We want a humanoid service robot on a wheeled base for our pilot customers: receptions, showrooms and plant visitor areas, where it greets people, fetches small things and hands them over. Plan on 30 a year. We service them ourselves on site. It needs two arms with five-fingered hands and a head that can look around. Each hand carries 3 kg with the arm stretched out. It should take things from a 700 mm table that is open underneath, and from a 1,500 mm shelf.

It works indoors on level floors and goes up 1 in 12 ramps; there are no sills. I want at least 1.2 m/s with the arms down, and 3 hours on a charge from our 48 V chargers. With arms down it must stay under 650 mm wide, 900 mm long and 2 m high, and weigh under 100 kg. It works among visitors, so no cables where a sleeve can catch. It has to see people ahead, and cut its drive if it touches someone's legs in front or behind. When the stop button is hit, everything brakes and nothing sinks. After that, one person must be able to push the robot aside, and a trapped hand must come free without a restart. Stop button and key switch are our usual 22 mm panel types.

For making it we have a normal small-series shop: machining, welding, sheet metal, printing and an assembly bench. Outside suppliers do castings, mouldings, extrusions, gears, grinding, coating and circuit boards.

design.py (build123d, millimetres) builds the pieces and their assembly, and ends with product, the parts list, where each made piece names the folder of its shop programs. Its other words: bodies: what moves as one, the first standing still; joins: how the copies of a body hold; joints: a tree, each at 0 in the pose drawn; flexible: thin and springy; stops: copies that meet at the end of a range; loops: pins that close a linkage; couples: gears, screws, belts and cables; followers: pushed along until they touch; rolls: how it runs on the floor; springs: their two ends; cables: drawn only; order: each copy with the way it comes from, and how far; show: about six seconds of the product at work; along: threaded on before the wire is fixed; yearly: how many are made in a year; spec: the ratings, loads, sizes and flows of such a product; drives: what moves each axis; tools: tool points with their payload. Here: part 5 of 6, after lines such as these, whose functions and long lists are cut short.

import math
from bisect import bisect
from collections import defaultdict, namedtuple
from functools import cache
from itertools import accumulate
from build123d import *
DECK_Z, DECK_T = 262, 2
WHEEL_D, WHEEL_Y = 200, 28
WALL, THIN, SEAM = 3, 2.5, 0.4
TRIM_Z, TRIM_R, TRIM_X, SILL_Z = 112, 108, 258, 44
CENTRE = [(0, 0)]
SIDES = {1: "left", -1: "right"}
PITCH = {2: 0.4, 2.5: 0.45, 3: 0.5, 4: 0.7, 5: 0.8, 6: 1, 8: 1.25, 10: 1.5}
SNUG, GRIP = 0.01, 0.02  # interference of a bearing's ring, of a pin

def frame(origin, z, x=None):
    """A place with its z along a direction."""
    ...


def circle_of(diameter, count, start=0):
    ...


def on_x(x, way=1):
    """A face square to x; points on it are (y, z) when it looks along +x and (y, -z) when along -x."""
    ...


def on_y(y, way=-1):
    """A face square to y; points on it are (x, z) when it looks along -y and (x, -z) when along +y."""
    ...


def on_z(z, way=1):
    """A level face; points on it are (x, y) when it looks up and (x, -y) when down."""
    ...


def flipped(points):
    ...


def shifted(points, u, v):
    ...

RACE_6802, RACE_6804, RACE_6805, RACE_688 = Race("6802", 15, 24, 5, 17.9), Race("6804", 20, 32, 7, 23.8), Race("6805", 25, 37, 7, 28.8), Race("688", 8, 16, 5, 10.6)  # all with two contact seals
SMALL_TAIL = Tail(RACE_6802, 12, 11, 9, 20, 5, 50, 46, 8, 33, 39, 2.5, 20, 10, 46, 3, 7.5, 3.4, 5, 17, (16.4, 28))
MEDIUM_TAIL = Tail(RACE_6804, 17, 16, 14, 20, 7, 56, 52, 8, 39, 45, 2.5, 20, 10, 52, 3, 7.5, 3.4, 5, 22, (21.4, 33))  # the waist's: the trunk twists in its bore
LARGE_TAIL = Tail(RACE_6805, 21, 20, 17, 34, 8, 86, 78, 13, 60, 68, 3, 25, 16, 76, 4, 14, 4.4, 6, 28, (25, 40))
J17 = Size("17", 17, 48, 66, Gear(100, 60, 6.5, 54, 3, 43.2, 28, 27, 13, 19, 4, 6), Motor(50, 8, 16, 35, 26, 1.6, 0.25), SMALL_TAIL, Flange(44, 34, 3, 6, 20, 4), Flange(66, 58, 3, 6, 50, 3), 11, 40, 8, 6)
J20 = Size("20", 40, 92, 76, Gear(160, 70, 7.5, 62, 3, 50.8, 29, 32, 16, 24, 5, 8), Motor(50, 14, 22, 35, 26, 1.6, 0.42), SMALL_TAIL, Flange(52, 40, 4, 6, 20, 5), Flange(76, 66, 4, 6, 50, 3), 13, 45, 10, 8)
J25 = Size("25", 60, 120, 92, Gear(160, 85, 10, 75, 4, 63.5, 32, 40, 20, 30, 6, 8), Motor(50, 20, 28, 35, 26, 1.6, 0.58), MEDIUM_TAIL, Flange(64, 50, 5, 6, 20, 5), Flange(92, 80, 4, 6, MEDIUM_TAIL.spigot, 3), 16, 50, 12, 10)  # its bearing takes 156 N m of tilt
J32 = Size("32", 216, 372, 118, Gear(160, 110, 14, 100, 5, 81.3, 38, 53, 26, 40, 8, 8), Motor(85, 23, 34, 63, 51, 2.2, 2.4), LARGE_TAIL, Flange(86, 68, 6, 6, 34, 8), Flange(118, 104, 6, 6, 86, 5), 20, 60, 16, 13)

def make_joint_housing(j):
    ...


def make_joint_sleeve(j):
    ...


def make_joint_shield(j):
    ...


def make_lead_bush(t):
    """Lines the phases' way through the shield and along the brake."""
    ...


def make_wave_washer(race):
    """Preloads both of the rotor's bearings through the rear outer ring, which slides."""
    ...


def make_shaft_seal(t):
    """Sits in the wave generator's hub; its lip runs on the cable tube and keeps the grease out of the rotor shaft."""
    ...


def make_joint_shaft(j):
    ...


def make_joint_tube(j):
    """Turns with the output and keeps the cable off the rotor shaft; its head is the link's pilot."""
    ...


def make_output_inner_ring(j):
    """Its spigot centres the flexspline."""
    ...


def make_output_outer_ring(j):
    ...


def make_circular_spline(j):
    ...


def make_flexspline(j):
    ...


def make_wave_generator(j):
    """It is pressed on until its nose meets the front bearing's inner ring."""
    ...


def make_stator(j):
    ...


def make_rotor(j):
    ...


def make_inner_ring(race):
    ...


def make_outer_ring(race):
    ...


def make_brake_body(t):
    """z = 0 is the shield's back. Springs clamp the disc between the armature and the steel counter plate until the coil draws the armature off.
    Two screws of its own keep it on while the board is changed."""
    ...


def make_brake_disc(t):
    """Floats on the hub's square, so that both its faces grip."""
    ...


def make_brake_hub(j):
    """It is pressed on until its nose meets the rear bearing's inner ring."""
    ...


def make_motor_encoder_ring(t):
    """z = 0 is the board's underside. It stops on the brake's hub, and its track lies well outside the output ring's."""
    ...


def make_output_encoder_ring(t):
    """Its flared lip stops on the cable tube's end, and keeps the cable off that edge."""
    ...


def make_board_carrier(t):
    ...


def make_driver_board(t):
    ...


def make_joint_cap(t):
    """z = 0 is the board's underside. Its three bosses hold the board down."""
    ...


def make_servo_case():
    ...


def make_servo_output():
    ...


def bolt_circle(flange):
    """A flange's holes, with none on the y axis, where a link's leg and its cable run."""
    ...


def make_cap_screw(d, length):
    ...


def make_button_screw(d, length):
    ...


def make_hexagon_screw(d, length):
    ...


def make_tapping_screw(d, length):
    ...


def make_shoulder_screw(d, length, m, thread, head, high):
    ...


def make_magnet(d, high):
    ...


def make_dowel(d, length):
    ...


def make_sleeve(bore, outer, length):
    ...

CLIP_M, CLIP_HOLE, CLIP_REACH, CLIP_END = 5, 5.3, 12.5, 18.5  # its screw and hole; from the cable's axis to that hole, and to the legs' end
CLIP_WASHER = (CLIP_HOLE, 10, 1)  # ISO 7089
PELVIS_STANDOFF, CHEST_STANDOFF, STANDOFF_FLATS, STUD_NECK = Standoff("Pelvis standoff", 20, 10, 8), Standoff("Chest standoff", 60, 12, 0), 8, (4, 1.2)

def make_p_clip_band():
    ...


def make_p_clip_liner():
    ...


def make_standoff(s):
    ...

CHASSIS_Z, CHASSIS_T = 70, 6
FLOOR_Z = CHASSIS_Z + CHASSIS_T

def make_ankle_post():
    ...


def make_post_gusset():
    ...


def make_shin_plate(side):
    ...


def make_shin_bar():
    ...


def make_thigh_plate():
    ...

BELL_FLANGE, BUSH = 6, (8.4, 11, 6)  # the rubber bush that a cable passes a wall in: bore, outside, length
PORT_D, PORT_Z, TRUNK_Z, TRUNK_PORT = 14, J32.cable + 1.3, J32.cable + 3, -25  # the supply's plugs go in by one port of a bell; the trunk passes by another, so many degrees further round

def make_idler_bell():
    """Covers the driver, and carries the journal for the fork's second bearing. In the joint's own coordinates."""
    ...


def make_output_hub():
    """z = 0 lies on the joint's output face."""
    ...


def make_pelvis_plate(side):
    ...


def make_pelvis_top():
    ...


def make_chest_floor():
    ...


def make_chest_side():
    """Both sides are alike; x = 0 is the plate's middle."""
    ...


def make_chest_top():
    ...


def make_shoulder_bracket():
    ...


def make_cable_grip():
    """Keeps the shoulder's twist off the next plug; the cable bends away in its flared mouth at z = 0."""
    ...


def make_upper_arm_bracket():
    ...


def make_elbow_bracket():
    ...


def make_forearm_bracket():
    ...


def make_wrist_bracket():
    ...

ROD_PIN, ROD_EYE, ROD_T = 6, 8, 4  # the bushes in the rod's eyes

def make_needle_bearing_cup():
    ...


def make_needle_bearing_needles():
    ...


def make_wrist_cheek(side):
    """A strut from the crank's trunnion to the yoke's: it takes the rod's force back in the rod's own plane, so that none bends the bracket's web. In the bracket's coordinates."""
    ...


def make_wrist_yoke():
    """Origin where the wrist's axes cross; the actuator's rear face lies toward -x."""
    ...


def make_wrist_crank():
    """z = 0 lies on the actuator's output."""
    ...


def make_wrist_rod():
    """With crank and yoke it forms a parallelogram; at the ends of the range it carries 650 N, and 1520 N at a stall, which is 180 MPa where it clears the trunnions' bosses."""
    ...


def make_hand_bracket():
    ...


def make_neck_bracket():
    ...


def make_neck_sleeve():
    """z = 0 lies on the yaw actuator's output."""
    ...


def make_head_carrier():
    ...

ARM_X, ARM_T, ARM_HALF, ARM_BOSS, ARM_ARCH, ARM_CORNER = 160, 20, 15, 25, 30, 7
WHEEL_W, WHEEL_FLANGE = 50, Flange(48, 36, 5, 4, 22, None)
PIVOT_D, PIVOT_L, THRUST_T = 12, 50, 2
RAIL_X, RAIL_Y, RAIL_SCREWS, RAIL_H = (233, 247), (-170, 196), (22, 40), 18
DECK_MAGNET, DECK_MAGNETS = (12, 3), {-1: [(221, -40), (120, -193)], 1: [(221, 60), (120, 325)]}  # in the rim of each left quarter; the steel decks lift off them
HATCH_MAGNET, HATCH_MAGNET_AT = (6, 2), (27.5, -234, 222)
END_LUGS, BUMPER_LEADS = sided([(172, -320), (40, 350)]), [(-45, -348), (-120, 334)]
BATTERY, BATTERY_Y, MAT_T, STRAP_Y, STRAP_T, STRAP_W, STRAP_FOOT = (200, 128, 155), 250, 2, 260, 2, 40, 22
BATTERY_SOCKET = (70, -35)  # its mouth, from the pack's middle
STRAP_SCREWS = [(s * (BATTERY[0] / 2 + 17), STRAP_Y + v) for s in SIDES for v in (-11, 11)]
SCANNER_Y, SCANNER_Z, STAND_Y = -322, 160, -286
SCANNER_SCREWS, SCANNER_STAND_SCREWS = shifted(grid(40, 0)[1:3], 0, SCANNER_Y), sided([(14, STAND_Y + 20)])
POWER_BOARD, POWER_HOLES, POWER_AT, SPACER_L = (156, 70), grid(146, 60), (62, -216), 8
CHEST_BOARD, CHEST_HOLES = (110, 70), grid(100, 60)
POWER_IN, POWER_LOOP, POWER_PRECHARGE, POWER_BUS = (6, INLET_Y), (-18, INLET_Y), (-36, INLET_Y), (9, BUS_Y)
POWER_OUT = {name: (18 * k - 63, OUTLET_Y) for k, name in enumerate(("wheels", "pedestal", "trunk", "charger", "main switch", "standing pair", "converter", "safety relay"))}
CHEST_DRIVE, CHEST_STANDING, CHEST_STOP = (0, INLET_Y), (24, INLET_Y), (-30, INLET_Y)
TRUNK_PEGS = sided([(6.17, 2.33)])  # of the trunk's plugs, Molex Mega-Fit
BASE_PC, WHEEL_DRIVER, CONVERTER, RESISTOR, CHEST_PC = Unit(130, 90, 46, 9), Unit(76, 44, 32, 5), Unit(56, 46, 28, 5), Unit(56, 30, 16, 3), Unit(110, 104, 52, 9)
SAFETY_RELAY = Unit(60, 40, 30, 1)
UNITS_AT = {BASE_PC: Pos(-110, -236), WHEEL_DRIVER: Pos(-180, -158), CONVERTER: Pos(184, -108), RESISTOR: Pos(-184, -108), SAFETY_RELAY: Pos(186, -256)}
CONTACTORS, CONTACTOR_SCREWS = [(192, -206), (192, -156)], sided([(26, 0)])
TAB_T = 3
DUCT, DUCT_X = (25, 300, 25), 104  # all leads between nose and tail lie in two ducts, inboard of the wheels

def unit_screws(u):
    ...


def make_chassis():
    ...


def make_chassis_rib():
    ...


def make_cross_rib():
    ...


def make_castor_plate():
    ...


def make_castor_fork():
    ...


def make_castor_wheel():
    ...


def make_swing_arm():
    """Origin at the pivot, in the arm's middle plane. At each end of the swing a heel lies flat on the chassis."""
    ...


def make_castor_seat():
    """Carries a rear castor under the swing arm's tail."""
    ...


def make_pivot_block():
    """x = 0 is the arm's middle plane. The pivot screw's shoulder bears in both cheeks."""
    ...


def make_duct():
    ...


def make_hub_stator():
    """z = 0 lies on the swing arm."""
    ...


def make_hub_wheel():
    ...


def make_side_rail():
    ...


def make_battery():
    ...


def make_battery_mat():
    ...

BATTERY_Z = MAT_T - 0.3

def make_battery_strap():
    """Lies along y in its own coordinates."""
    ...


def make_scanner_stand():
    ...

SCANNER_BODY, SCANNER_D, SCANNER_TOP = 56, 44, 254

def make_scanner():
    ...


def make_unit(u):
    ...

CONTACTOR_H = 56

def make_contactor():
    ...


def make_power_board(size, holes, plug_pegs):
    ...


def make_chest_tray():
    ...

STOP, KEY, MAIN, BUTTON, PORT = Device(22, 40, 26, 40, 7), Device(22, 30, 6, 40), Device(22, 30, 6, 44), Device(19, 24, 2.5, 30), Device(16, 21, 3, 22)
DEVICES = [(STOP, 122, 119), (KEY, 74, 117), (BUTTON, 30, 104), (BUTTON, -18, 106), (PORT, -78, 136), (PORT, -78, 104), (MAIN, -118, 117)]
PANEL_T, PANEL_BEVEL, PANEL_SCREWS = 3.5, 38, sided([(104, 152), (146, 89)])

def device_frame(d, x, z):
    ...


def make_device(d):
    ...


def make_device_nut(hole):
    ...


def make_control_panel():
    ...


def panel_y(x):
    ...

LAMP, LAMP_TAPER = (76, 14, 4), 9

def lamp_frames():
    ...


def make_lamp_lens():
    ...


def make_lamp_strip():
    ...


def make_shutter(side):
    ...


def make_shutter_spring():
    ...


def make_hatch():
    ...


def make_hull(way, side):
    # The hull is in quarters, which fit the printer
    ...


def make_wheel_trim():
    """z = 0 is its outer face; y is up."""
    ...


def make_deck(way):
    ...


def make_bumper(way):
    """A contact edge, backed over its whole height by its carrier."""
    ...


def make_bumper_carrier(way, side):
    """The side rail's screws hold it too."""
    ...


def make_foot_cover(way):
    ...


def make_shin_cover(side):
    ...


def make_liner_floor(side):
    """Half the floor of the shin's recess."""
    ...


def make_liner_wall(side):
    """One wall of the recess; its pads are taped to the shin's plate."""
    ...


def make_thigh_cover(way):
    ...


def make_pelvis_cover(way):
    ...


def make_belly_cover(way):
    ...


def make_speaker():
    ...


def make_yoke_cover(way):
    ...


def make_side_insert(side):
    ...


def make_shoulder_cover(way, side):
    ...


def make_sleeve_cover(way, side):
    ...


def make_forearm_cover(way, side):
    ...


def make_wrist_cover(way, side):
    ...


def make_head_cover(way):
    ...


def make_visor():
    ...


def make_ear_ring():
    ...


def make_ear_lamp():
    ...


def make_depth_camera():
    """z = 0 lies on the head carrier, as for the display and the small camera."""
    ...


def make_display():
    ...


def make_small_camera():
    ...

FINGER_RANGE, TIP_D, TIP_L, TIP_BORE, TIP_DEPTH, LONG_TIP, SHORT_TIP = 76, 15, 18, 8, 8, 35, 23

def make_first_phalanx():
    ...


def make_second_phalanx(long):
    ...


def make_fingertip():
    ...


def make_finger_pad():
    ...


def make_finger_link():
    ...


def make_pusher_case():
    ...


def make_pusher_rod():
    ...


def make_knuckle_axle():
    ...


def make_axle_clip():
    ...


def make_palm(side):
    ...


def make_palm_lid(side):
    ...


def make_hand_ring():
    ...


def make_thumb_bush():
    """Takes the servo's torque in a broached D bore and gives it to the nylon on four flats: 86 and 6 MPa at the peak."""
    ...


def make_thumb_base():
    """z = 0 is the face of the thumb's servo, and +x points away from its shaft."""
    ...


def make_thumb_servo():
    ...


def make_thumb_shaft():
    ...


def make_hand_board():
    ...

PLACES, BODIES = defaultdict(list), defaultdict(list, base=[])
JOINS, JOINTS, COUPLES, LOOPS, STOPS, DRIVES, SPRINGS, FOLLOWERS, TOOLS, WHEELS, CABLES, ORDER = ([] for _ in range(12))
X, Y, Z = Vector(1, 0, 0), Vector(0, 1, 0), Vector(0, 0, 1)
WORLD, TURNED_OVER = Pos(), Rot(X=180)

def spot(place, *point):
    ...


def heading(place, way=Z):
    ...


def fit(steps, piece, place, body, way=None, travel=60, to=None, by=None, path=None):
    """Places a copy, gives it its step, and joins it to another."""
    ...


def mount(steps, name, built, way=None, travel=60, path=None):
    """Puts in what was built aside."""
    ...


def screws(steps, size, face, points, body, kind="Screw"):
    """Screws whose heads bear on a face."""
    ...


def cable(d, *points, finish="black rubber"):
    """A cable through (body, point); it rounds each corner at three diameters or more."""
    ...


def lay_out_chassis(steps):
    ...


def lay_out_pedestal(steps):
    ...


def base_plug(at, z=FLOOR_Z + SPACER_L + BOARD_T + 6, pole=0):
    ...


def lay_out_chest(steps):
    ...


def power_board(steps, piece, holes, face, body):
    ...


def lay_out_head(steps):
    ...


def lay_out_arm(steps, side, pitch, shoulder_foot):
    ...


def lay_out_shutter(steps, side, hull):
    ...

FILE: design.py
def lay_out_base_gear(steps):
    floor = Pos(Z=FLOOR_Z)
    for piece, unit in (("Base computer", BASE_PC), ("Wheel driver", WHEEL_DRIVER), ("Converter", CONVERTER), ("Braking resistor", RESISTOR), ("Safety relay", SAFETY_RELAY)):
        fit(steps, piece, floor * UNITS_AT[unit], "base", Z, 100)
        screws(steps, "M4x8", floor * UNITS_AT[unit] * Pos(Z=TAB_T), unit_screws(unit), "base")
    for at in CONTACTORS:
        fit(steps, "Contactor", floor * Pos(*at), "base", Z, 100)
        screws(steps, "M4x8", floor * Pos(*at, TAB_T), CONTACTOR_SCREWS, "base")
    power_board(steps, "Power board", POWER_HOLES, floor * Pos(*POWER_AT), "base")
    for side in SIDES:
        fit(steps, "Wiring duct", floor * Pos(side * DUCT_X), "base", Z, 5, "Chassis-1", "glue")
    built = []
    fit(built, "Scanner stand", WORLD, "base")
    fit(built, "Laser scanner", Pos(0, SCANNER_Y, SCANNER_Z), "base", Z, 10)
    screws(built, "M3x8", on_z(SCANNER_Z - STRAP_T, -1), flipped(SCANNER_SCREWS), "base")
    mount(steps, "scanner", built, Z, 60)
    screws(steps, "M4x8", on_z(FLOOR_Z + STRAP_T), SCANNER_STAND_SCREWS, "base")
    fit(steps, "Battery mat", floor * Pos(0, BATTERY_Y), "base", Z, 10, "Chassis-1", "glue")
    for at in BUMPER_LEADS:
        fit(steps, "Cable bush", Pos(*at, CHASSIS_Z), "base", Z, 8, "Chassis-1", "press")

    lamps, magnets, catches = lamp_frames(), {-1: [], 1: []}, {}
    for end, way in (("front", -1), ("rear", 1)):
        for k, (side, hand) in enumerate(SIDES.items()):
            built, lamp = [], lamps[k + way + 1]
            hull = fit(built, f"Hull {end} {hand}", WORLD, "base")
            lens = fit(built, "Lamp lens", lamp, "base", heading(lamp), 10, hull, "glue")
            fit(built, "Lamp strip", lamp, "base", -heading(lamp), 8, lens, "glue")
            magnets[way] += [fit(built, "Deck magnet", Pos(side * x, y, DECK_Z - DECK_T - DECK_MAGNET[1]), "base", Z, 6, hull, "glue") for x, y in DECK_MAGNETS[way]]
            if way < 0:
                catches[side] = fit(built, "Hatch magnet", frame((side * HATCH_MAGNET_AT[0], *HATCH_MAGNET_AT[1:]), Y), "base", -Y, 30, hull, "glue")
                lay_out_shutter(built, side, hull)
            mount(steps, f"{end} {hand} hull", built, side * X, 280)
            screws(steps, "M4x12", on_x(side * (RAIL_X[1] + WALL), side), [(RAIL_Y[way > 0] + s * RAIL_SCREWS[1], side * (FLOOR_Z + RAIL_H - 7)) for s in SIDES], "base", "Button screw")
    built = []
    fit(built, "Control panel", WORLD, "base")
    for piece, (device, x, z) in zip(DEVICE_NAMES, DEVICES):
        at = device_frame(device, x, z)
        fit(built, piece, at, "base", heading(at), 50)
        fit(built, f"Panel nut {device.hole}", at * Pos(Z=-PANEL_T), "base", -heading(at), 45)
    mount(steps, "control panel", built, -Y, 70)
    for x, z in PANEL_SCREWS:
        screws(steps, "2.9x9.5", on_y(panel_y(x) + 0.8), [(x, z)], "base", "Tapping screw")
    built = []
    hatch = fit(built, "Hatch", WORLD, "base")
    for side in SIDES:
        JOINS.append([fit(built, "Hatch magnet", frame((side * HATCH_MAGNET_AT[0], *HATCH_MAGNET_AT[1:]), -Y), "base", Y, 6, hatch, "glue"), catches[side], "magnet"])
    mount(steps, "hatch", built, path=[-Y * 30, Z * 80])
    screws(steps, "4.2x16", on_z(CHASSIS_Z, -1), flipped(END_LUGS), "base", "Tapping screw")
    fit(steps, "Battery", floor * Pos(0, BATTERY_Y, BATTERY_Z), "base", path=[Z * 190, Y * 200])  # it is changed through the rear deck's opening
    fit(steps, "Battery strap", floor * Pos(0, STRAP_Y) * Rot(Z=90), "base", Z, 200)
    screws(steps, "M4x8", on_z(FLOOR_Z + STRAP_T), STRAP_SCREWS, "base")
    for side in SIDES:
        trim = fit(steps, "Wheel trim", frame((side * TRIM_X, WHEEL_Y, TRIM_Z), side * X, side * Y), "base", side * X, 30)
        JOINS.extend([trim, f"Hull {end} {SIDES[side]}-1", "snap"] for end in ("front", "rear"))
    for end, way in (("front", -1), ("rear", 1)):
        deck = fit(steps, f"Deck {end}", WORLD, "base", path=[Z * 1, way * Y * 400])
        JOINS.extend([deck, magnet, "magnet"] for magnet in magnets[way])
        bumper = fit(steps, f"Bumper {end}", WORLD, "base", path=[-Z * 80, way * Y * 200])
        JOINS.extend([bumper, f"Bumper carrier {end} {hand}-1", "glue"] for hand in SIDES.values())


def wire_base():
    lead = lambda d, *points, finish="black rubber": cable(d, *(("base", p) for p in points), finish=finish)
    top, (k1, k2), plug = FLOOR_Z + CONTACTOR_H, CONTACTORS, Vector(BATTERY_SOCKET[0], BATTERY_Y + BATTERY_SOCKET[1], FLOOR_Z + BATTERY_Z + BATTERY[2] + 6)
    rising = lambda at, z, pole=0: [base_plug(at, pole=pole), base_plug(at, z, pole)]
    outlet = lambda name, z: rising(POWER_OUT[name], z)
    stud = lambda k, way, high: [(k[0] + 9 * way, k[1], top + high), (k[0] + 9 * way, k[1], top)]
    onto = lambda unit, x, y, z: [UNITS_AT[unit].position + (x, y, level) for level in (z, FLOOR_Z + unit.height)]
    duct = lambda side, x, z: [(side * DUCT_X + x, way * (DUCT[1] / 2 + 13), FLOOR_Z + z) for way in (-1, 1)]
    stop, key, start, release, charger, service, main = ([spot(device_frame(device, x, z), 0, 0, -device.deep) + Y * away for away in (0, 14)] for device, x, z in DEVICES)
    for pole, colour in ((-1, "red plastic"), (1, "black rubber")):
        nose, tail = duct(1, 5 + 3 * pole, 12)
        lead(5, *rising(POWER_IN, 172, pole), (*nose[:2], 150), nose, tail, (tail[0], tail[1] + 10, plug.Z), (tail[0], plug.Y + 3 * pole, plug.Z), plug + Y * 3 * pole, finish=colour)
    lead(5, *rising(POWER_LOOP, top + 18, 1), *stud(k1, -1, 18), finish="red plastic")
    lead(5, *stud(k1, 1, 18)[::-1], *stud(k2, 1, 18), finish="red plastic")
    lead(5, *rising(POWER_LOOP, top + 26, -1), *stud(k2, -1, 26), finish="red plastic")
    lead(2.5, *rising(POWER_PRECHARGE, top + 48), *onto(SAFETY_RELAY, 24, -14, top + 48), finish="red plastic")
    lead(5, *outlet("wheels", 140), *onto(WHEEL_DRIVER, 20, -7, 140))
    lead(4, *main, (main[1].X, main[1].Y, 160), *outlet("main switch", 164)[::-1])
    lead(4, *charger, (-50, -272, 146), *outlet("charger", 146)[::-1])
    lead(2.5, *outlet("standing pair", 112), *outlet("trunk", 112)[::-1])  # it joins the trunk's sheath
    lead(3, *rising(POWER_BUS, 134), *onto(BASE_PC, 60, 33, 134))  # the bus lines of wheels and pedestal
    lead(3, *outlet("trunk", 144), *onto(BASE_PC, 44, 41, 144))  # the trunk's data pair
    lead(3, *outlet("converter", 126), *onto(CONVERTER, -22, -18, 126))
    lead(3, *onto(CONVERTER, -22, 4, 138)[::-1], (DUCT_X - 8, -172, 152), *onto(BASE_PC, 50, 6, 152))
    lead(3, *onto(WHEEL_DRIVER, -24, 14, 126)[::-1], *onto(RESISTOR, -20, 4, 126))
    lead(2.5, *outlet("safety relay", 124), *onto(SAFETY_RELAY, -22, 14, 124))
    for k, tail in enumerate((stop, key)):
        lead(3, *tail, *onto(SAFETY_RELAY, -14 - 10 * k, -14, 126))
    for k, at in enumerate(CONTACTORS):
        for y, z in ((14, 110), (-12, 118)):  # its coil, and its mirror contact
            lead(2.5, *onto(SAFETY_RELAY, 12 + 6 * k, y, z + 10)[::-1], (at[0] + 30 + 4 * k, -226, z + 6), (at[0] + 30 + 4 * k, at[1], z), (at[0] + 18.5, at[1], z))
    lead(2.5, *onto(SAFETY_RELAY, -4, -14, 140)[::-1], *onto(BASE_PC, 56, -32, 140))  # tells the computer to brake
    lead(2.5, *release, (50, -304, 104), *outlet("safety relay", 120)[::-1])
    lead(2.5, *release, (-36, -296, 110), (-36, -186, 132), *onto(WHEEL_DRIVER, 8, -14, 132))
    for tail, x in ((start, -52), (service, -76)):
        lead(3, *tail, (x, -300, 96), (x, UNITS_AT[BASE_PC].position.Y - BASE_PC.width / 2, 96))
    lead(3, (0, SCANNER_Y + SCANNER_BODY / 2, 175), (0, -262, 175), *onto(BASE_PC, 30, -14, 150))
    for k, lamp in enumerate(lamp_frames()):
        side, way = 1 - 2 * (k % 2), []
        if k > 1:
            way = [(side * 165, 180, 200), (side * (DUCT_X - 8), 176, 160), *duct(side, -8 * side, 6)[::-1], (side * (DUCT_X - 8), -166, 176)]
        lead(3, spot(lamp, 0, 0, -LAMP[2] - 2.5), spot(lamp, 0, 0, -22), *way, *onto(BASE_PC, 40 - 25 * k, -26 if k < 2 else 21, 186))
    (x, y), (u, v), low = *BUMPER_LEADS, CHASSIS_Z - 12
    lead(3, (x, y - 26, low), (x, y, low), (x, y, 84), (x + 25, -310, 81), (160, -292, 81), (170, -288, 132), *onto(SAFETY_RELAY, 6, -14, 132))
    lead(3, (u, v + 25, low), (u, v, low), (u, v, 100), (u, 186, 100), *duct(-1, 0, 14)[::-1], (-DUCT_X, -172, 168), *onto(SAFETY_RELAY, -8, 14, 168))


DEVICE_NAMES = ("Emergency stop", "Key switch", "Push button", "Push button", "Charging socket", "Panel socket", "Main switch")


def lay_out():
    steps = []
    lay_out_chassis(steps)
    lay_out_pedestal(steps)
    lay_out_base_gear(steps)
    wire_base()
    pitch = lay_out_chest(steps)
    lay_out_head(steps)
    for side in SIDES:
        lay_out_arm(steps, side, *pitch[side])
    ORDER.extend(steps)


ALUMINIUM, STRONG, SHEET, BRASS, NYLON = "aluminium 6061-T6", "aluminium 7075-T6", "aluminium 5052-H32", "brass C360", "PA12"
GREY, CHARCOAL, STEEL_GREY, SILVER = "#6b6664 paint", "#323235 paint", "#70757a paint", "#c9ccd0 paint"
BRIGHT, BLACK_ANODISED = "aluminium", "black anodised aluminium"


def made(folder, material, finish):
    return {"folder": folder, "material": material, "finish": finish}


def bought(name, material, finish, grams, threaded=None):
    return {"bought": name, "material": material, "finish": finish, "grams": grams, **({"threads": threaded} if threaded else {})}


def threads(points, d, start, stop, male=False, pitch=None):
    return [{"male": male, "d": d, "pitch": pitch or PITCH[d], "from": [x, y, start], "to": [x, y, stop]} for x, y in points]


def output_threads(j):
    return threads(circle_of(j.output.circle, 6, 30), j.output.screw, 0, j.reach + 2) + threads(j.cup_bolts, j.gear.boss_screw, j.bearing, j.bearing - j.cup_screw + j.boss - 1.5)


def standoff_threads(s):
    foot = threads(CENTRE, CLIP_M, -STUD_NECK[1], -s.stud, male=True) if s.stud else threads(CENTRE, CLIP_M, 0, s.thread)
    return foot + threads(CENTRE, CLIP_M, s.length, s.length - s.thread)


def both_arms(**moves):
    return {f"{hand} {name.replace('_', ' ')}": value for hand in SIDES.values() for name, value in moves.items()}


def grasp(angle):
    return both_arms(index=angle, middle_finger=angle, ring_finger=angle, little_finger=angle, thumb=angle / 3, thumb_swing=angle / 2)


lay_out()

if __name__ == "__main__":
    assembly = Compound(children=[
        PLACES["Chassis"][0] * make_chassis(),  # Chassis-1
        *[at * make_chassis_rib() for at in PLACES["Chassis rib"]],  # Chassis rib
        PLACES["Ankle post"][0] * make_ankle_post(),  # Ankle post-1
        *[at * make_cross_rib() for at in PLACES["Cross rib"]],  # Cross rib
        *[at * make_post_gusset() for at in PLACES["Post gusset"]],  # Post gusset
        *[at * make_castor_plate() for at in PLACES["Castor plate"]],  # Castor plate
        *[at * make_castor_fork() for at in PLACES["Castor fork"]],  # Castor fork
        *[at * make_castor_wheel() for at in PLACES["Castor wheel"]],  # Castor wheel
        *[at * make_pivot_block() for at in PLACES["Pivot block"]],  # Pivot block

        *[at * make_swing_arm() for at in PLACES["Swing arm"]],  # Swing arm
        *[at * make_sleeve(12.03, 16 + 2 * GRIP, ARM_T) for at in PLACES["Pivot bush"]],  # Pivot bush
        *[at * make_hub_stator() for at in PLACES["Hub motor stator"]],  # Hub motor stator
        *[at * make_hub_wheel() for at in PLACES["Hub motor wheel"]],  # Hub motor wheel
        *[at * make_sleeve(12.2, 24, THRUST_T) for at in PLACES["Thrust washer"]],  # Thrust washer
        *[at * make_shoulder_screw(PIVOT_D, PIVOT_L, 10, 16, 18, 9) for at in PLACES["Pivot screw"]],  # Pivot screw
        *[at * make_castor_seat() for at in PLACES["Castor seat"]],  # Castor seat
        *[at * make_side_rail() for at in PLACES["Side rail"]],  # Side rail
        *[at * make_bumper_carrier(-1, 1) for at in PLACES["Bumper carrier front left"]],  # Bumper carrier front left
        *[at * make_bumper_carrier(-1, -1) for at in PLACES["Bumper carrier front right"]],  # Bumper carrier front right
        *[at * make_bumper_carrier(1, 1) for at in PLACES["Bumper carrier rear left"]],  # Bumper carrier rear left
        *[at * make_bumper_carrier(1, -1) for at in PLACES["Bumper carrier rear right"]],  # Bumper carrier rear right
        *[at * make_joint_housing(J32) for at in PLACES["Joint 32 housing"]],  # Joint 32 housing
        *[at * make_stator(J32) for at in PLACES["Joint 32 stator"]],  # Joint 32 stator
        *[at * make_joint_shaft(J32) for at in PLACES["Joint 32 shaft"]],  # Joint 32 shaft
        *[at * make_rotor(J32) for at in PLACES["Joint 32 rotor"]],  # Joint 32 rotor
        *[at * make_inner_ring(RACE_6805) for at in PLACES["Bearing 6805 inner ring"]],  # Bearing 6805 inner ring
        *[at * make_outer_ring(RACE_6805) for at in PLACES["Bearing 6805 outer ring"]],  # Bearing 6805 outer ring
        *[at * make_joint_shield(J32) for at in PLACES["Joint 32 shield"]],  # Joint 32 shield
        *[at * make_lead_bush(LARGE_TAIL) for at in PLACES["Large lead bush"]],  # Large lead bush
        *[at * make_circular_spline(J32) for at in PLACES["Joint 32 circular spline"]],  # Joint 32 circular spline
        *[at * make_wave_generator(J32) for at in PLACES["Joint 32 wave generator"]],  # Joint 32 wave generator
        *[at * make_joint_sleeve(J32) for at in PLACES["Joint 32 sleeve"]],  # Joint 32 sleeve
        *[at * make_output_inner_ring(J32) for at in PLACES["Joint 32 output ring"]],  # Joint 32 output ring
        *[at * make_output_outer_ring(J32) for at in PLACES["Joint 32 outer ring"]],  # Joint 32 outer ring
        *[at * make_flexspline(J32) for at in PLACES["Joint 32 flexspline"]],  # Joint 32 flexspline
        *[at * make_joint_tube(J32) for at in PLACES["Joint 32 cable tube"]],  # Joint 32 cable tube
        *[at * make_brake_disc(LARGE_TAIL) for at in PLACES["Large brake disc"]],  # Large brake disc
        *[at * make_brake_body(LARGE_TAIL) for at in PLACES["Large brake"]],  # Large brake
        *[at * make_brake_hub(J32) for at in PLACES["Large brake hub"]],  # Large brake hub
        *[at * make_wave_washer(RACE_6805) for at in PLACES["Large wave washer"]],  # Large wave washer
        *[at * make_shaft_seal(LARGE_TAIL) for at in PLACES["Large shaft seal"]],  # Large shaft seal
        *[at * make_motor_encoder_ring(LARGE_TAIL) for at in PLACES["Large motor encoder ring"]],  # Large motor encoder ring
        *[at * make_output_encoder_ring(LARGE_TAIL) for at in PLACES["Large output encoder ring"]],  # Large output encoder ring
        *[at * make_board_carrier(LARGE_TAIL) for at in PLACES["Large board carrier"]],  # Large board carrier
        *[at * make_driver_board(LARGE_TAIL) for at in PLACES["Large driver board"]],  # Large driver board
        *[at * make_idler_bell() for at in PLACES["Idler bell"]],  # Idler bell
        *[at * make_sleeve(BUSH[0], BUSH[1] + 0.08, BUSH[2]) for at in PLACES["Cable bush"]],  # Cable bush
        *[at * make_sleeve(PORT_D - 2, PORT_D + 0.08, BUSH[2]) for at in PLACES["Edge bush 14x6"]],  # Edge bush 14x6
        *[at * make_output_hub() for at in PLACES["Output hub"]],  # Output hub
        PLACES["Shin plate left"][0] * make_shin_plate(1),  # Shin plate left-1
        PLACES["Liner wall left"][0] * make_liner_wall(1),  # Liner wall left-1
        *[at * make_shin_bar() for at in PLACES["Shin bar"]],  # Shin bar
        PLACES["Liner floor left"][0] * make_liner_floor(1),  # Liner floor left-1
        PLACES["Liner floor right"][0] * make_liner_floor(-1),  # Liner floor right-1
        PLACES["Thigh plate"][0] * make_thigh_plate(),  # Thigh plate-1
        PLACES["Shin plate right"][0] * make_shin_plate(-1),  # Shin plate right-1
        PLACES["Liner wall right"][0] * make_liner_wall(-1),  # Liner wall right-1
        PLACES["Thigh cover rear"][0] * make_thigh_cover(1),  # Thigh cover rear-1
        PLACES["Thigh cover front"][0] * make_thigh_cover(-1),  # Thigh cover front-1
        PLACES["Foot cover rear"][0] * make_foot_cover(1),  # Foot cover rear-1
        PLACES["Foot cover front"][0] * make_foot_cover(-1),  # Foot cover front-1
        PLACES["Shin cover left"][0] * make_shin_cover(1),  # Shin cover left-1
        PLACES["Shin cover right"][0] * make_shin_cover(-1),  # Shin cover right-1
        PLACES["Pelvis plate left"][0] * make_pelvis_plate(1),  # Pelvis plate left-1
        PLACES["Pelvis plate right"][0] * make_pelvis_plate(-1),  # Pelvis plate right-1
        *[at * make_joint_housing(J25) for at in PLACES["Joint 25 housing"]],  # Joint 25 housing
        *[at * make_stator(J25) for at in PLACES["Joint 25 stator"]],  # Joint 25 stator
        *[at * make_joint_shaft(J25) for at in PLACES["Joint 25 shaft"]],  # Joint 25 shaft
        *[at * make_rotor(J25) for at in PLACES["Joint 25 rotor"]],  # Joint 25 rotor
        *[at * make_joint_shield(J25) for at in PLACES["Joint 25 shield"]],  # Joint 25 shield
        *[at * make_circular_spline(J25) for at in PLACES["Joint 25 circular spline"]],  # Joint 25 circular spline
        *[at * make_wave_generator(J25) for at in PLACES["Joint 25 wave generator"]],  # Joint 25 wave generator
        *[at * make_joint_sleeve(J25) for at in PLACES["Joint 25 sleeve"]],  # Joint 25 sleeve
        *[at * make_output_inner_ring(J25) for at in PLACES["Joint 25 output ring"]],  # Joint 25 output ring
        *[at * make_output_outer_ring(J25) for at in PLACES["Joint 25 outer ring"]],  # Joint 25 outer ring
        *[at * make_flexspline(J25) for at in PLACES["Joint 25 flexspline"]],  # Joint 25 flexspline
        *[at * make_joint_tube(J25) for at in PLACES["Joint 25 cable tube"]],  # Joint 25 cable tube
        *[at * make_inner_ring(RACE_6804) for at in PLACES["Bearing 6804 inner ring"]],  # Bearing 6804 inner ring
        *[at * make_outer_ring(RACE_6804) for at in PLACES["Bearing 6804 outer ring"]],  # Bearing 6804 outer ring
        *[at * make_lead_bush(MEDIUM_TAIL) for at in PLACES["Medium lead bush"]],  # Medium lead bush
        *[at * make_brake_disc(MEDIUM_TAIL) for at in PLACES["Medium brake disc"]],  # Medium brake disc
        *[at * make_brake_body(MEDIUM_TAIL) for at in PLACES["Medium brake"]],  # Medium brake
        *[at * make_brake_hub(J25) for at in PLACES["Medium brake hub"]],  # Medium brake hub
        *[at * make_wave_washer(RACE_6804) for at in PLACES["Medium wave washer"]],  # Medium wave washer
        *[at * make_shaft_seal(MEDIUM_TAIL) for at in PLACES["Medium shaft seal"]],  # Medium shaft seal
        *[at * make_motor_encoder_ring(MEDIUM_TAIL) for at in PLACES["Medium motor encoder ring"]],  # Medium motor encoder ring
        *[at * make_output_encoder_ring(MEDIUM_TAIL) for at in PLACES["Medium output encoder ring"]],  # Medium output encoder ring
        *[at * make_board_carrier(MEDIUM_TAIL) for at in PLACES["Medium board carrier"]],  # Medium board carrier
        *[at * make_driver_board(MEDIUM_TAIL) for at in PLACES["Medium driver board"]],  # Medium driver board
        *[at * make_joint_cap(MEDIUM_TAIL) for at in PLACES["Medium joint cap"]],  # Medium joint cap
        *[at * make_standoff(PELVIS_STANDOFF) for at in PLACES["Pelvis standoff"]],  # Pelvis standoff
        *[at * make_standoff(CHEST_STANDOFF) for at in PLACES["Chest standoff"]],  # Chest standoff
        *[at * make_p_clip_band() for at in PLACES["P-clip band"]],  # P-clip band
        *[at * make_p_clip_liner() for at in PLACES["P-clip liner"]],  # P-clip liner
        *[at * make_joint_housing(J20) for at in PLACES["Joint 20 housing"]],  # Joint 20 housing
        *[at * make_stator(J20) for at in PLACES["Joint 20 stator"]],  # Joint 20 stator
        *[at * make_joint_shaft(J20) for at in PLACES["Joint 20 shaft"]],  # Joint 20 shaft
        *[at * make_rotor(J20) for at in PLACES["Joint 20 rotor"]],  # Joint 20 rotor
        *[at * make_inner_ring(RACE_6802) for at in PLACES["Bearing 6802 inner ring"]],  # Bearing 6802 inner ring
        *[at * make_outer_ring(RACE_6802) for at in PLACES["Bearing 6802 outer ring"]],  # Bearing 6802 outer ring
        *[at * make_joint_shield(J20) for at in PLACES["Joint 20 shield"]],  # Joint 20 shield
        *[at * make_lead_bush(SMALL_TAIL) for at in PLACES["Small lead bush"]],  # Small lead bush
        *[at * make_circular_spline(J20) for at in PLACES["Joint 20 circular spline"]],  # Joint 20 circular spline
        *[at * make_wave_generator(J20) for at in PLACES["Joint 20 wave generator"]],  # Joint 20 wave generator
        *[at * make_joint_sleeve(J20) for at in PLACES["Joint 20 sleeve"]],  # Joint 20 sleeve
        *[at * make_output_inner_ring(J20) for at in PLACES["Joint 20 output ring"]],  # Joint 20 output ring
        *[at * make_output_outer_ring(J20) for at in PLACES["Joint 20 outer ring"]],  # Joint 20 outer ring
        *[at * make_flexspline(J20) for at in PLACES["Joint 20 flexspline"]],  # Joint 20 flexspline
        *[at * make_joint_tube(J20) for at in PLACES["Joint 20 cable tube"]],  # Joint 20 cable tube
        *[at * make_brake_disc(SMALL_TAIL) for at in PLACES["Small brake disc"]],  # Small brake disc
        *[at * make_brake_body(SMALL_TAIL) for at in PLACES["Small brake"]],  # Small brake
        *[at * make_brake_hub(J20) for at in PLACES["Small brake hub"]],  # Small brake hub
        *[at * make_wave_washer(RACE_6802) for at in PLACES["Small wave washer"]],  # Small wave washer
        *[at * make_shaft_seal(SMALL_TAIL) for at in PLACES["Small shaft seal"]],  # Small shaft seal
        *[at * make_motor_encoder_ring(SMALL_TAIL) for at in PLACES["Small motor encoder ring"]],  # Small motor encoder ring
        *[at * make_output_encoder_ring(SMALL_TAIL) for at in PLACES["Small output encoder ring"]],  # Small output encoder ring
        *[at * make_board_carrier(SMALL_TAIL) for at in PLACES["Small board carrier"]],  # Small board carrier
        *[at * make_driver_board(SMALL_TAIL) for at in PLACES["Small driver board"]],  # Small driver board
        *[at * make_joint_cap(SMALL_TAIL) for at in PLACES["Joint cap"]],  # Joint cap
        PLACES["Pelvis top plate"][0] * make_pelvis_top(),  # Pelvis top plate-1
        PLACES["Pelvis cover rear"][0] * make_pelvis_cover(1),  # Pelvis cover rear-1
        PLACES["Pelvis cover front"][0] * make_pelvis_cover(-1),  # Pelvis cover front-1
        PLACES["Base computer"][0] * make_unit(BASE_PC),  # Base computer-1
        PLACES["Wheel driver"][0] * make_unit(WHEEL_DRIVER),  # Wheel driver-1
        PLACES["Converter"][0] * make_unit(CONVERTER),  # Converter-1
        PLACES["Braking resistor"][0] * make_unit(RESISTOR),  # Braking resistor-1
        *[at * make_unit(SAFETY_RELAY) for at in PLACES["Safety relay"]],  # Safety relay
        *[at * make_duct() for at in PLACES["Wiring duct"]],  # Wiring duct
        *[at * make_contactor() for at in PLACES["Contactor"]],  # Contactor
        *[at * make_sleeve(3.2, 6, SPACER_L) for at in PLACES["Board spacer"]],  # Board spacer
        *[at * make_power_board(POWER_BOARD, POWER_HOLES, shifted(TRUNK_PEGS, *POWER_OUT["trunk"])) for at in PLACES["Power board"]],  # Power board
        PLACES["Scanner stand"][0] * make_scanner_stand(),  # Scanner stand-1
        PLACES["Laser scanner"][0] * make_scanner(),  # Laser scanner-1
        PLACES["Battery mat"][0] * make_battery_mat(),  # Battery mat-1
        PLACES["Hull front left"][0] * make_hull(-1, 1),  # Hull front left-1
        *[at * make_lamp_lens() for at in PLACES["Lamp lens"]],  # Lamp lens
        *[at * make_lamp_strip() for at in PLACES["Lamp strip"]],  # Lamp strip
        *[at * make_magnet(*DECK_MAGNET) for at in PLACES["Deck magnet"]],  # Deck magnet
        *[at * make_magnet(*HATCH_MAGNET) for at in PLACES["Hatch magnet"]],  # Hatch magnet
        *[at * make_shutter_spring() for at in PLACES["Shutter spring"]],  # Shutter spring
        PLACES["Shutter left"][0] * make_shutter(1),  # Shutter left-1
        PLACES["Shutter right"][0] * make_shutter(-1),  # Shutter right-1
        PLACES["Hull front right"][0] * make_hull(-1, -1),  # Hull front right-1
        PLACES["Hull rear left"][0] * make_hull(1, 1),  # Hull rear left-1
        PLACES["Hull rear right"][0] * make_hull(1, -1),  # Hull rear right-1
        PLACES["Control panel"][0] * make_control_panel(),  # Control panel-1
        *[at * make_device(STOP) for at in PLACES["Emergency stop"]],  # Emergency stop
        *[at * make_device_nut(22) for at in PLACES["Panel nut 22"]],  # Panel nut 22
        *[at * make_device(KEY) for at in PLACES["Key switch"]],  # Key switch
        *[at * make_device(MAIN) for at in PLACES["Main switch"]],  # Main switch
        *[at * make_device(BUTTON) for at in PLACES["Push button"]],  # Push button
        *[at * make_device_nut(19) for at in PLACES["Panel nut 19"]],  # Panel nut 19
        *[at * make_device(PORT) for at in PLACES["Panel socket"]],  # Panel socket
        *[at * make_device(PORT) for at in PLACES["Charging socket"]],  # Charging socket
        *[at * make_device_nut(16) for at in PLACES["Panel nut 16"]],  # Panel nut 16
        PLACES["Hatch"][0] * make_hatch(),  # Hatch-1
        PLACES["Battery"][0] * make_battery(),  # Battery-1
        PLACES["Battery strap"][0] * make_battery_strap(),  # Battery strap-1
        *[at * make_wheel_trim() for at in PLACES["Wheel trim"]],  # Wheel trim
        PLACES["Deck front"][0] * make_deck(-1),  # Deck front-1
        PLACES["Bumper front"][0] * make_bumper(-1),  # Bumper front-1
        PLACES["Deck rear"][0] * make_deck(1),  # Deck rear-1
        PLACES["Bumper rear"][0] * make_bumper(1),  # Bumper rear-1
        PLACES["Chest floor"][0] * make_chest_floor(),  # Chest floor-1
        *[at * make_chest_side() for at in PLACES["Chest side plate"]],  # Chest side plate
        *[at * make_sleeve(18, 20.08, 7) for at in PLACES["Edge bush 20x7"]],  # Edge bush 20x7
        PLACES["Chest tray"][0] * make_chest_tray(),  # Chest tray-1
        PLACES["Chest computer"][0] * make_unit(CHEST_PC),  # Chest computer-1
        *[at * make_power_board(CHEST_BOARD, CHEST_HOLES, shifted(flipped(TRUNK_PEGS), *CHEST_DRIVE)) for at in PLACES["Chest board"]],  # Chest board
        PLACES["Side insert left"][0] * make_side_insert(1),  # Side insert left-1
        PLACES["Side insert right"][0] * make_side_insert(-1),  # Side insert right-1
        PLACES["Chest top plate"][0] * make_chest_top(),  # Chest top plate-1
        *[at * make_servo_case() for at in PLACES["Actuator case"]],  # Actuator case
        *[at * make_servo_output() for at in PLACES["Actuator output"]],  # Actuator output
        PLACES["Belly cover front"][0] * make_belly_cover(-1),  # Belly cover front-1
        PLACES["Speaker"][0] * make_speaker(),  # Speaker-1
        PLACES["Belly cover rear"][0] * make_belly_cover(1),  # Belly cover rear-1
        PLACES["Yoke cover rear"][0] * make_yoke_cover(1),  # Yoke cover rear-1
        PLACES["Yoke cover front"][0] * make_yoke_cover(-1),  # Yoke cover front-1
        PLACES["Neck sleeve"][0] * make_neck_sleeve(),  # Neck sleeve-1
        PLACES["Neck bracket"][0] * make_neck_bracket(),  # Neck bracket-1
        PLACES["Edge bush 13x6"][0] * make_sleeve(11, 13.08, 6),  # Edge bush 13x6-1
        PLACES["Head carrier"][0] * make_head_carrier(),  # Head carrier-1
        PLACES["Depth camera"][0] * make_depth_camera(),  # Depth camera-1
        PLACES["Display"][0] * make_display(),  # Display-1
        PLACES["Small camera"][0] * make_small_camera(),  # Small camera-1
        *[at * make_sleeve(11, 13.08, 2.5) for at in PLACES["Edge bush 13x2.5"]],  # Edge bush 13x2.5
        *[at * make_sleeve(20, 22.08, 3.5) for at in PLACES["Edge bush 22x3.5"]],  # Edge bush 22x3.5
        PLACES["Head cover front"][0] * make_head_cover(-1),  # Head cover front-1
        PLACES["Visor"][0] * make_visor(),  # Visor-1
        *[at * make_ear_lamp() for at in PLACES["Ear lamp"]],  # Ear lamp
        *[at * make_ear_ring() for at in PLACES["Ear ring"]],  # Ear ring
        PLACES["Head cover rear"][0] * make_head_cover(1),  # Head cover rear-1
        *[at * make_shoulder_bracket() for at in PLACES["Shoulder bracket"]],  # Shoulder bracket
        *[at * make_sleeve(18, 20.08, 5) for at in PLACES["Edge bush 20x5"]],  # Edge bush 20x5
        *[at * make_cable_grip() for at in PLACES["Cable grip"]],  # Cable grip
        *[at * make_sleeve(18, 20.08, 6) for at in PLACES["Edge bush 20x6"]],  # Edge bush 20x6
        *[at * make_upper_arm_bracket() for at in PLACES["Upper arm bracket"]],  # Upper arm bracket
        *[at * make_joint_housing(J17) for at in PLACES["Joint 17 housing"]],  # Joint 17 housing
        *[at * make_stator(J17) for at in PLACES["Joint 17 stator"]],  # Joint 17 stator
        *[at * make_joint_shaft(J17) for at in PLACES["Joint 17 shaft"]],  # Joint 17 shaft
        *[at * make_rotor(J17) for at in PLACES["Joint 17 rotor"]],  # Joint 17 rotor
        *[at * make_joint_shield(J17) for at in PLACES["Joint 17 shield"]],  # Joint 17 shield
        *[at * make_circular_spline(J17) for at in PLACES["Joint 17 circular spline"]],  # Joint 17 circular spline
        *[at * make_wave_generator(J17) for at in PLACES["Joint 17 wave generator"]],  # Joint 17 wave generator
        *[at * make_joint_sleeve(J17) for at in PLACES["Joint 17 sleeve"]],  # Joint 17 sleeve
        *[at * make_output_inner_ring(J17) for at in PLACES["Joint 17 output ring"]],  # Joint 17 output ring
        *[at * make_output_outer_ring(J17) for at in PLACES["Joint 17 outer ring"]],  # Joint 17 outer ring
        *[at * make_flexspline(J17) for at in PLACES["Joint 17 flexspline"]],  # Joint 17 flexspline
        *[at * make_joint_tube(J17) for at in PLACES["Joint 17 cable tube"]],  # Joint 17 cable tube
        *[at * make_elbow_bracket() for at in PLACES["Elbow bracket"]],  # Elbow bracket
        *[at * make_forearm_bracket() for at in PLACES["Forearm bracket"]],  # Forearm bracket
        *[at * make_wrist_bracket() for at in PLACES["Wrist bracket"]],  # Wrist bracket
        *[at * make_sleeve(11, 13.08, 3.5) for at in PLACES["Edge bush 13x3.5"]],  # Edge bush 13x3.5
        *[at * make_wrist_crank() for at in PLACES["Wrist crank"]],  # Wrist crank
        *[at * make_wrist_yoke() for at in PLACES["Wrist yoke"]],  # Wrist yoke
        *[at * make_inner_ring(RACE_688) for at in PLACES["Bearing 688 inner ring"]],  # Bearing 688 inner ring
        *[at * make_outer_ring(RACE_688) for at in PLACES["Bearing 688 outer ring"]],  # Bearing 688 outer ring
        *[at * make_wrist_rod() for at in PLACES["Wrist rod"]],  # Wrist rod
        *[at * make_sleeve(ROD_PIN + 0.01, ROD_EYE + 2 * GRIP, ROD_T) for at in PLACES["Rod bush"]],  # Rod bush
        *[at * make_needle_bearing_cup() for at in PLACES["Needle bearing cup"]],  # Needle bearing cup
        *[at * make_needle_bearing_needles() for at in PLACES["Needle bearing needles"]],  # Needle bearing needles
        *[at * make_shoulder_screw(ROD_PIN, ROD_T + 0.5, 5, 6, 9, 2) for at in PLACES["Rod screw"]],  # Rod screw
        PLACES["Wrist cheek left"][0] * make_wrist_cheek(1),  # Wrist cheek left-1
        PLACES["Palm left"][0] * make_palm(1),  # Palm left-1
        *[at * make_hand_board() for at in PLACES["Hand controller"]],  # Hand controller
        *[at * make_pusher_case() for at in PLACES["Finger actuator"]],  # Finger actuator
        *[at * make_pusher_rod() for at in PLACES["Finger actuator rod"]],  # Finger actuator rod
        *[at * make_second_phalanx(LONG_TIP) for at in PLACES["Second phalanx long"]],  # Second phalanx long
        *[at * make_fingertip() for at in PLACES["Fingertip"]],  # Fingertip
        *[at * make_finger_link() for at in PLACES["Finger link"]],  # Finger link
        *[at * make_first_phalanx() for at in PLACES["First phalanx"]],  # First phalanx
        *[at * make_finger_pad() for at in PLACES["Finger pad"]],  # Finger pad
        *[at * make_second_phalanx(SHORT_TIP) for at in PLACES["Second phalanx short"]],  # Second phalanx short
        PLACES["Palm lid left"][0] * make_palm_lid(1),  # Palm lid left-1
        *[at * make_thumb_base() for at in PLACES["Thumb base"]],  # Thumb base
        *[at * make_thumb_bush() for at in PLACES["Thumb bush"]],  # Thumb bush
        *[at * make_knuckle_axle() for at in PLACES["Knuckle axle"]],  # Knuckle axle
        *[at * make_axle_clip() for at in PLACES["Axle clip"]],  # Axle clip
        *[at * make_thumb_servo() for at in PLACES["Thumb servo"]],  # Thumb servo
        *[at * make_thumb_shaft() for at in PLACES["Thumb servo shaft"]],  # Thumb servo shaft
        *[at * make_hand_ring() for at in PLACES["Hand ring"]],  # Hand ring
        *[at * make_hand_bracket() for at in PLACES["Hand bracket"]],  # Hand bracket
        PLACES["Shoulder cover left rear"][0] * make_shoulder_cover(1, 1),  # Shoulder cover left rear-1
        PLACES["Shoulder cover left front"][0] * make_shoulder_cover(-1, 1),  # Shoulder cover left front-1
        PLACES["Sleeve cover left rear"][0] * make_sleeve_cover(1, 1),  # Sleeve cover left rear-1
        PLACES["Sleeve cover left front"][0] * make_sleeve_cover(-1, 1),  # Sleeve cover left front-1
        PLACES["Forearm cover left rear"][0] * make_forearm_cover(1, 1),  # Forearm cover left rear-1
        PLACES["Forearm cover left front"][0] * make_forearm_cover(-1, 1),  # Forearm cover left front-1
        PLACES["Wrist cover left rear"][0] * make_wrist_cover(1, 1),  # Wrist cover left rear-1
        PLACES["Wrist cover left front"][0] * make_wrist_cover(-1, 1),  # Wrist cover left front-1
        PLACES["Wrist cheek right"][0] * make_wrist_cheek(-1),  # Wrist cheek right-1
        PLACES["Palm right"][0] * make_palm(-1),  # Palm right-1
        PLACES["Palm lid right"][0] * make_palm_lid(-1),  # Palm lid right-1
        PLACES["Shoulder cover right rear"][0] * make_shoulder_cover(1, -1),  # Shoulder cover right rear-1
        PLACES["Shoulder cover right front"][0] * make_shoulder_cover(-1, -1),  # Shoulder cover right front-1
        PLACES["Sleeve cover right rear"][0] * make_sleeve_cover(1, -1),  # Sleeve cover right rear-1
        PLACES["Sleeve cover right front"][0] * make_sleeve_cover(-1, -1),  # Sleeve cover right front-1
        PLACES["Forearm cover right rear"][0] * make_forearm_cover(1, -1),  # Forearm cover right rear-1
        PLACES["Forearm cover right front"][0] * make_forearm_cover(-1, -1),  # Forearm cover right front-1
        PLACES["Wrist cover right rear"][0] * make_wrist_cover(1, -1),  # Wrist cover right rear-1
        PLACES["Wrist cover right front"][0] * make_wrist_cover(-1, -1),  # Wrist cover right front-1
        *[at * make_dowel(2, 8) for at in PLACES["Pin 2x8"]],  # Pin 2x8
        *[at * make_dowel(3, 10) for at in PLACES["Pin 3x10"]],  # Pin 3x10
        *[at * make_dowel(3, 10) for at in PLACES["Dowel 3x10"]],  # Dowel 3x10
        *[at * make_dowel(3, 16) for at in PLACES["Dowel 3x16"]],  # Dowel 3x16
        *[at * make_dowel(3, 18) for at in PLACES["Dowel 3x18"]],  # Dowel 3x18
        *[at * make_dowel(4, 14) for at in PLACES["Dowel 4x14"]],  # Dowel 4x14
        *[at * make_dowel(5, 14) for at in PLACES["Dowel 5x14"]],  # Dowel 5x14
        *[at * make_dowel(5, 28) for at in PLACES["Dowel 5x28"]],  # Dowel 5x28
        *[at * make_dowel(8, 12) for at in PLACES["Dowel 8x12"]],  # Dowel 8x12
        *[at * make_dowel(8, 18) for at in PLACES["Dowel 8x18"]],  # Dowel 8x18
        *[at * make_dowel(8, 36) for at in PLACES["Dowel 8x36"]],  # Dowel 8x36
        *[at * make_cap_screw(2.5, 10) for at in PLACES["Screw M2.5x10"]],  # Screw M2.5x10
        *[at * make_cap_screw(2.5, 20) for at in PLACES["Screw M2.5x20"]],  # Screw M2.5x20
        *[at * make_tapping_screw(2.9, 9.5) for at in PLACES["Tapping screw 2.9x9.5"]],  # Tapping screw 2.9x9.5
        *[at * make_tapping_screw(2.9, 13) for at in PLACES["Tapping screw 2.9x13"]],  # Tapping screw 2.9x13
        *[at * make_cap_screw(3, 8) for at in PLACES["Screw M3x8"]],  # Screw M3x8
        *[at * make_cap_screw(3, 12) for at in PLACES["Screw M3x12"]],  # Screw M3x12
        *[at * make_cap_screw(3, 14) for at in PLACES["Screw M3x14"]],  # Screw M3x14
        *[at * make_cap_screw(3, 16) for at in PLACES["Screw M3x16"]],  # Screw M3x16
        *[at * make_dowel(3, 16) for at in PLACES["Pin 3x16"]],  # Pin 3x16
        *[at * make_cap_screw(3, 20) for at in PLACES["Screw M3x20"]],  # Screw M3x20
        *[at * make_cap_screw(3, 25) for at in PLACES["Screw M3x25"]],  # Screw M3x25
        *[at * make_cap_screw(3, 40) for at in PLACES["Screw M3x40"]],  # Screw M3x40
        *[at * make_cap_screw(3, 45) for at in PLACES["Screw M3x45"]],  # Screw M3x45
        *[at * make_cap_screw(4, 8) for at in PLACES["Screw M4x8"]],  # Screw M4x8
        *[at * make_cap_screw(4, 10) for at in PLACES["Screw M4x10"]],  # Screw M4x10
        *[at * make_cap_screw(4, 12) for at in PLACES["Screw M4x12"]],  # Screw M4x12
        *[at * make_button_screw(4, 12) for at in PLACES["Button screw M4x12"]],  # Button screw M4x12
        *[at * make_cap_screw(4, 16) for at in PLACES["Screw M4x16"]],  # Screw M4x16
        *[at * make_cap_screw(4, 20) for at in PLACES["Screw M4x20"]],  # Screw M4x20
        *[at * make_cap_screw(4, 25) for at in PLACES["Screw M4x25"]],  # Screw M4x25
        *[at * make_cap_screw(4, 50) for at in PLACES["Screw M4x50"]],  # Screw M4x50
        *[at * make_tapping_screw(4.2, 16) for at in PLACES["Tapping screw 4.2x16"]],  # Tapping screw 4.2x16
        *[at * make_button_screw(5, 8) for at in PLACES["Button screw M5x8"]],  # Button screw M5x8
        *[at * make_cap_screw(5, 10) for at in PLACES["Screw M5x10"]],  # Screw M5x10
        *[at * make_hexagon_screw(5, 10) for at in PLACES["Hexagon screw M5x10"]],  # Hexagon screw M5x10
        *[at * make_sleeve(*CLIP_WASHER) for at in PLACES["Washer M5"]],  # Washer M5
        *[at * make_cap_screw(5, 12) for at in PLACES["Screw M5x12"]],  # Screw M5x12
        *[at * make_cap_screw(5, 20) for at in PLACES["Screw M5x20"]],  # Screw M5x20
        *[at * make_cap_screw(5, 30) for at in PLACES["Screw M5x30"]],  # Screw M5x30
        *[at * make_cap_screw(5, 60) for at in PLACES["Screw M5x60"]],  # Screw M5x60
        *[at * make_cap_screw(6, 12) for at in PLACES["Screw M6x12"]],  # Screw M6x12
        *[at * make_cap_screw(6, 16) for at in PLACES["Screw M6x16"]],  # Screw M6x16
        *[at * make_cap_screw(6, 20) for at in PLACES["Screw M6x20"]],  # Screw M6x20
        *[at * make_cap_screw(6, 25) for at in PLACES["Screw M6x25"]],  # Screw M6x25
        *[at * make_cap_screw(6, 35) for at in PLACES["Screw M6x35"]],  # Screw M6x35
        *[at * make_cap_screw(6, 40) for at in PLACES["Screw M6x40"]],  # Screw M6x40
        *[at * make_cap_screw(8, 16) for at in PLACES["Screw M8x16"]],  # Screw M8x16
    ])

product = {
    "name": "Wheeled humanoid service robot",
    "yearly": 30,
    "pieces": {
        "Chassis": made("chassis", "mild steel S235", "black paint"),
        "Chassis rib": made("chassis_rib", "mild steel S235", "black paint"),

        "Ankle post": made("ankle_post", "mild steel S235", "black paint"),
        "Cross rib": made("cross_rib", "mild steel S235", "black paint"),
        "Post gusset": made("post_gusset", "mild steel S235", "black paint"),
        "Castor plate": bought("low swivel castor with polyamide wheel 50 x 20 on a 60 plate, 50 kg", "zinc steel", "zinc steel", 86),
        "Castor fork": bought("low swivel castor with polyamide wheel 50 x 20 on a 60 plate, 50 kg", "zinc steel", "zinc steel", 93),
        "Castor wheel": bought("low swivel castor with polyamide wheel 50 x 20 on a 60 plate, 50 kg", "nylon", "grey plastic", 26),
        "Pivot block": made("pivot_block", ALUMINIUM, BRIGHT),
        "Swing arm": made("swing_arm", ALUMINIUM, BRIGHT),
        "Pivot bush": bought("sintered bronze bush 12 x 16 x 20", "bronze", "bronze", 12),
        "Hub motor stator": bought("hub servo motor with 200 x 50 tyre, 48 V 200 W, encoder and parking brake", "steel and copper", "blackened steel", 1500, threads(bolt_circle(WHEEL_FLANGE), 5, 0, 12)),
        "Hub motor wheel": bought("hub servo motor with 200 x 50 tyre, 48 V 200 W, encoder and parking brake", "aluminium with rubber tyre", "black rubber", 1700),
        "Thrust washer": bought("thrust washer 12 x 24 x 2", "bronze", "bronze", 6),
        "Pivot screw": bought("shoulder screw 12 x 50, M10, ISO 7379", "alloy steel", "blackened steel", 46, threads(CENTRE, 10, -PIVOT_L, -PIVOT_L - 16, male=True)),
        "Castor seat": made("castor_seat", "mild steel S235", "black paint"),
        "Side rail": made("side_rail", ALUMINIUM, BRIGHT),
        "Bumper carrier front left": made("bumper_carrier_front_left", NYLON, "black plastic"),
        "Bumper carrier front right": made("bumper_carrier_front_right", NYLON, "black plastic"),
        "Bumper carrier rear left": made("bumper_carrier_rear_left", NYLON, "black plastic"),
        "Bumper carrier rear right": made("bumper_carrier_rear_right", NYLON, "black plastic"),
        "Joint 32 housing": made("joint_32_housing", ALUMINIUM, BLACK_ANODISED),
        "Joint 32 stator": bought("frameless torque motor 85 x 23, bore 51, 2.4 N m, 48 V 400 W", "laminated silicon steel and copper", "copper", 461),
        "Joint 32 shaft": made("joint_32_shaft", "steel C45", "bright steel"),
        "Joint 32 rotor": bought("frameless torque motor 85 x 23, bore 51, 2.4 N m, 48 V 400 W", "steel ring with neodymium magnets", "nickel", 191),
        "Bearing 6805 inner ring": {"bought": "BEARING 6805"},
        "Bearing 6805 outer ring": {"bought": "BEARING 6805"},
        "Joint 32 shield": made("joint_32_shield", ALUMINIUM, BLACK_ANODISED),
        "Large lead bush": bought("silicone tube 5 x 6, cut to 22", "silicone", "black rubber", 0.2),
        "Joint 32 circular spline": bought("strain wave reducer, short cup component set 32 with hollow wave generator, 160 to 1", "cast iron", "grey steel", 445),
        "Joint 32 wave generator": bought("strain wave reducer, short cup component set 32 with hollow wave generator, 160 to 1", "bearing steel", "bright steel", 250),
        "Joint 32 sleeve": made("joint_32_sleeve", ALUMINIUM, BRIGHT),
        "Joint 32 output ring": bought("sealed crossed roller bearing with output flange, for gear size 32", "bearing steel", "bright steel", 760, output_threads(J32)),
        "Joint 32 outer ring": bought("sealed crossed roller bearing with output flange, for gear size 32", "bearing steel", "bright steel", 400),
        "Joint 32 flexspline": bought("strain wave reducer, short cup component set 32 with hollow wave generator, 160 to 1", "alloy steel", "bright steel", 178),
        "Joint 32 cable tube": made("joint_32_cable_tube", ALUMINIUM, "hard anodised aluminium"),
        "Large brake disc": bought("slim spring-applied brake 2.4 N m, 48 V 9 W, 78 x 13, with counter plate, lead notch and square hub", "steel with friction lining", "blackened steel", 35),
        "Large brake": bought("slim spring-applied brake 2.4 N m, 48 V 9 W, 78 x 13, with counter plate, lead notch and square hub", "steel", "zinc steel", 300),
        "Large brake hub": bought("slim spring-applied brake 2.4 N m, 48 V 9 W, 78 x 13, with counter plate, lead notch and square hub", "steel", "bright steel", 22),
        "Large wave washer": bought("wave washer 33 x 37 for bearing preload, 60 N", "spring steel", "blackened steel", 1) | {"flexible": True},
        "Large shaft seal": bought("rotary shaft seal 20 x 28 x 4, without garter spring", "rubber NBR", "black rubber", 3),
        "Large motor encoder ring": bought("magnetic code ring, absolute 14 bit, bore 25", "steel with bonded ferrite", "blackened steel", 20),
        "Large output encoder ring": bought("magnetic code ring, absolute 14 bit, bore 20", "steel with bonded ferrite", "blackened steel", 6),
        "Large board carrier": made("large_board_carrier", NYLON, "black plastic"),
        "Large driver board": made("large_driver_board", "FR4", "green plastic"),
        "Idler bell": made("idler_bell", ALUMINIUM, BRIGHT),
        "Cable bush": bought("rubber cable bush 8.4 x 11 x 6", "rubber", "black rubber", 0.3),
        "Edge bush 14x6": bought("rubber tube 12 x 14, cut to 6", "rubber", "black rubber", 0.3),
        "Output hub": made("output_hub", ALUMINIUM, BRIGHT),
        "Shin plate left": made("shin_plate_left", ALUMINIUM, BRIGHT),
        "Liner wall left": made("liner_wall_left", NYLON, GREY),
        "Shin bar": made("shin_bar", ALUMINIUM, BRIGHT),
        "Liner floor left": made("liner_floor_left", NYLON, GREY),
        "Liner floor right": made("liner_floor_right", NYLON, GREY),
        "Thigh plate": made("thigh_plate", ALUMINIUM, BRIGHT),
        "Shin plate right": made("shin_plate_right", ALUMINIUM, BRIGHT),
        "Liner wall right": made("liner_wall_right", NYLON, GREY),
        "Thigh cover rear": made("thigh_cover_rear", NYLON, GREY),
        "Thigh cover front": made("thigh_cover_front", NYLON, GREY),
        "Foot cover rear": made("foot_cover_rear", NYLON, GREY),
        "Foot cover front": made("foot_cover_front", NYLON, GREY),
        "Shin cover left": made("shin_cover_left", NYLON, GREY),
        "Shin cover right": made("shin_cover_right", NYLON, GREY),
        "Pelvis plate left": made("pelvis_plate_left", ALUMINIUM, BRIGHT),
        "Pelvis plate right": made("pelvis_plate_right", ALUMINIUM, BRIGHT),
        "Joint 25 housing": made("joint_25_housing", ALUMINIUM, BLACK_ANODISED),
        "Joint 25 stator": bought("frameless torque motor 50 x 20, bore 26, 0.58 N m, 48 V 170 W", "laminated silicon steel and copper", "copper", 145),
        "Joint 25 shaft": made("joint_25_shaft", "steel C45", "bright steel"),
        "Joint 25 rotor": bought("frameless torque motor 50 x 20, bore 26, 0.58 N m, 48 V 170 W", "steel ring with neodymium magnets", "nickel", 65),
        "Joint 25 shield": made("joint_25_shield", ALUMINIUM, BLACK_ANODISED),
        "Joint 25 circular spline": bought("strain wave reducer, short cup component set 25 with hollow wave generator, 160 to 1", "cast iron", "grey steel", 200),
        "Joint 25 wave generator": bought("strain wave reducer, short cup component set 25 with hollow wave generator, 160 to 1", "bearing steel", "bright steel", 130),
        "Joint 25 sleeve": made("joint_25_sleeve", ALUMINIUM, BRIGHT),
        "Joint 25 output ring": bought("sealed crossed roller bearing with output flange, for gear size 25", "bearing steel", "bright steel", 350, output_threads(J25)),
        "Joint 25 outer ring": bought("sealed crossed roller bearing with output flange, for gear size 25", "bearing steel", "bright steel", 195),
        "Joint 25 flexspline": bought("strain wave reducer, short cup component set 25 with hollow wave generator, 160 to 1", "alloy steel", "bright steel", 90),
        "Joint 25 cable tube": made("joint_25_cable_tube", ALUMINIUM, "hard anodised aluminium"),
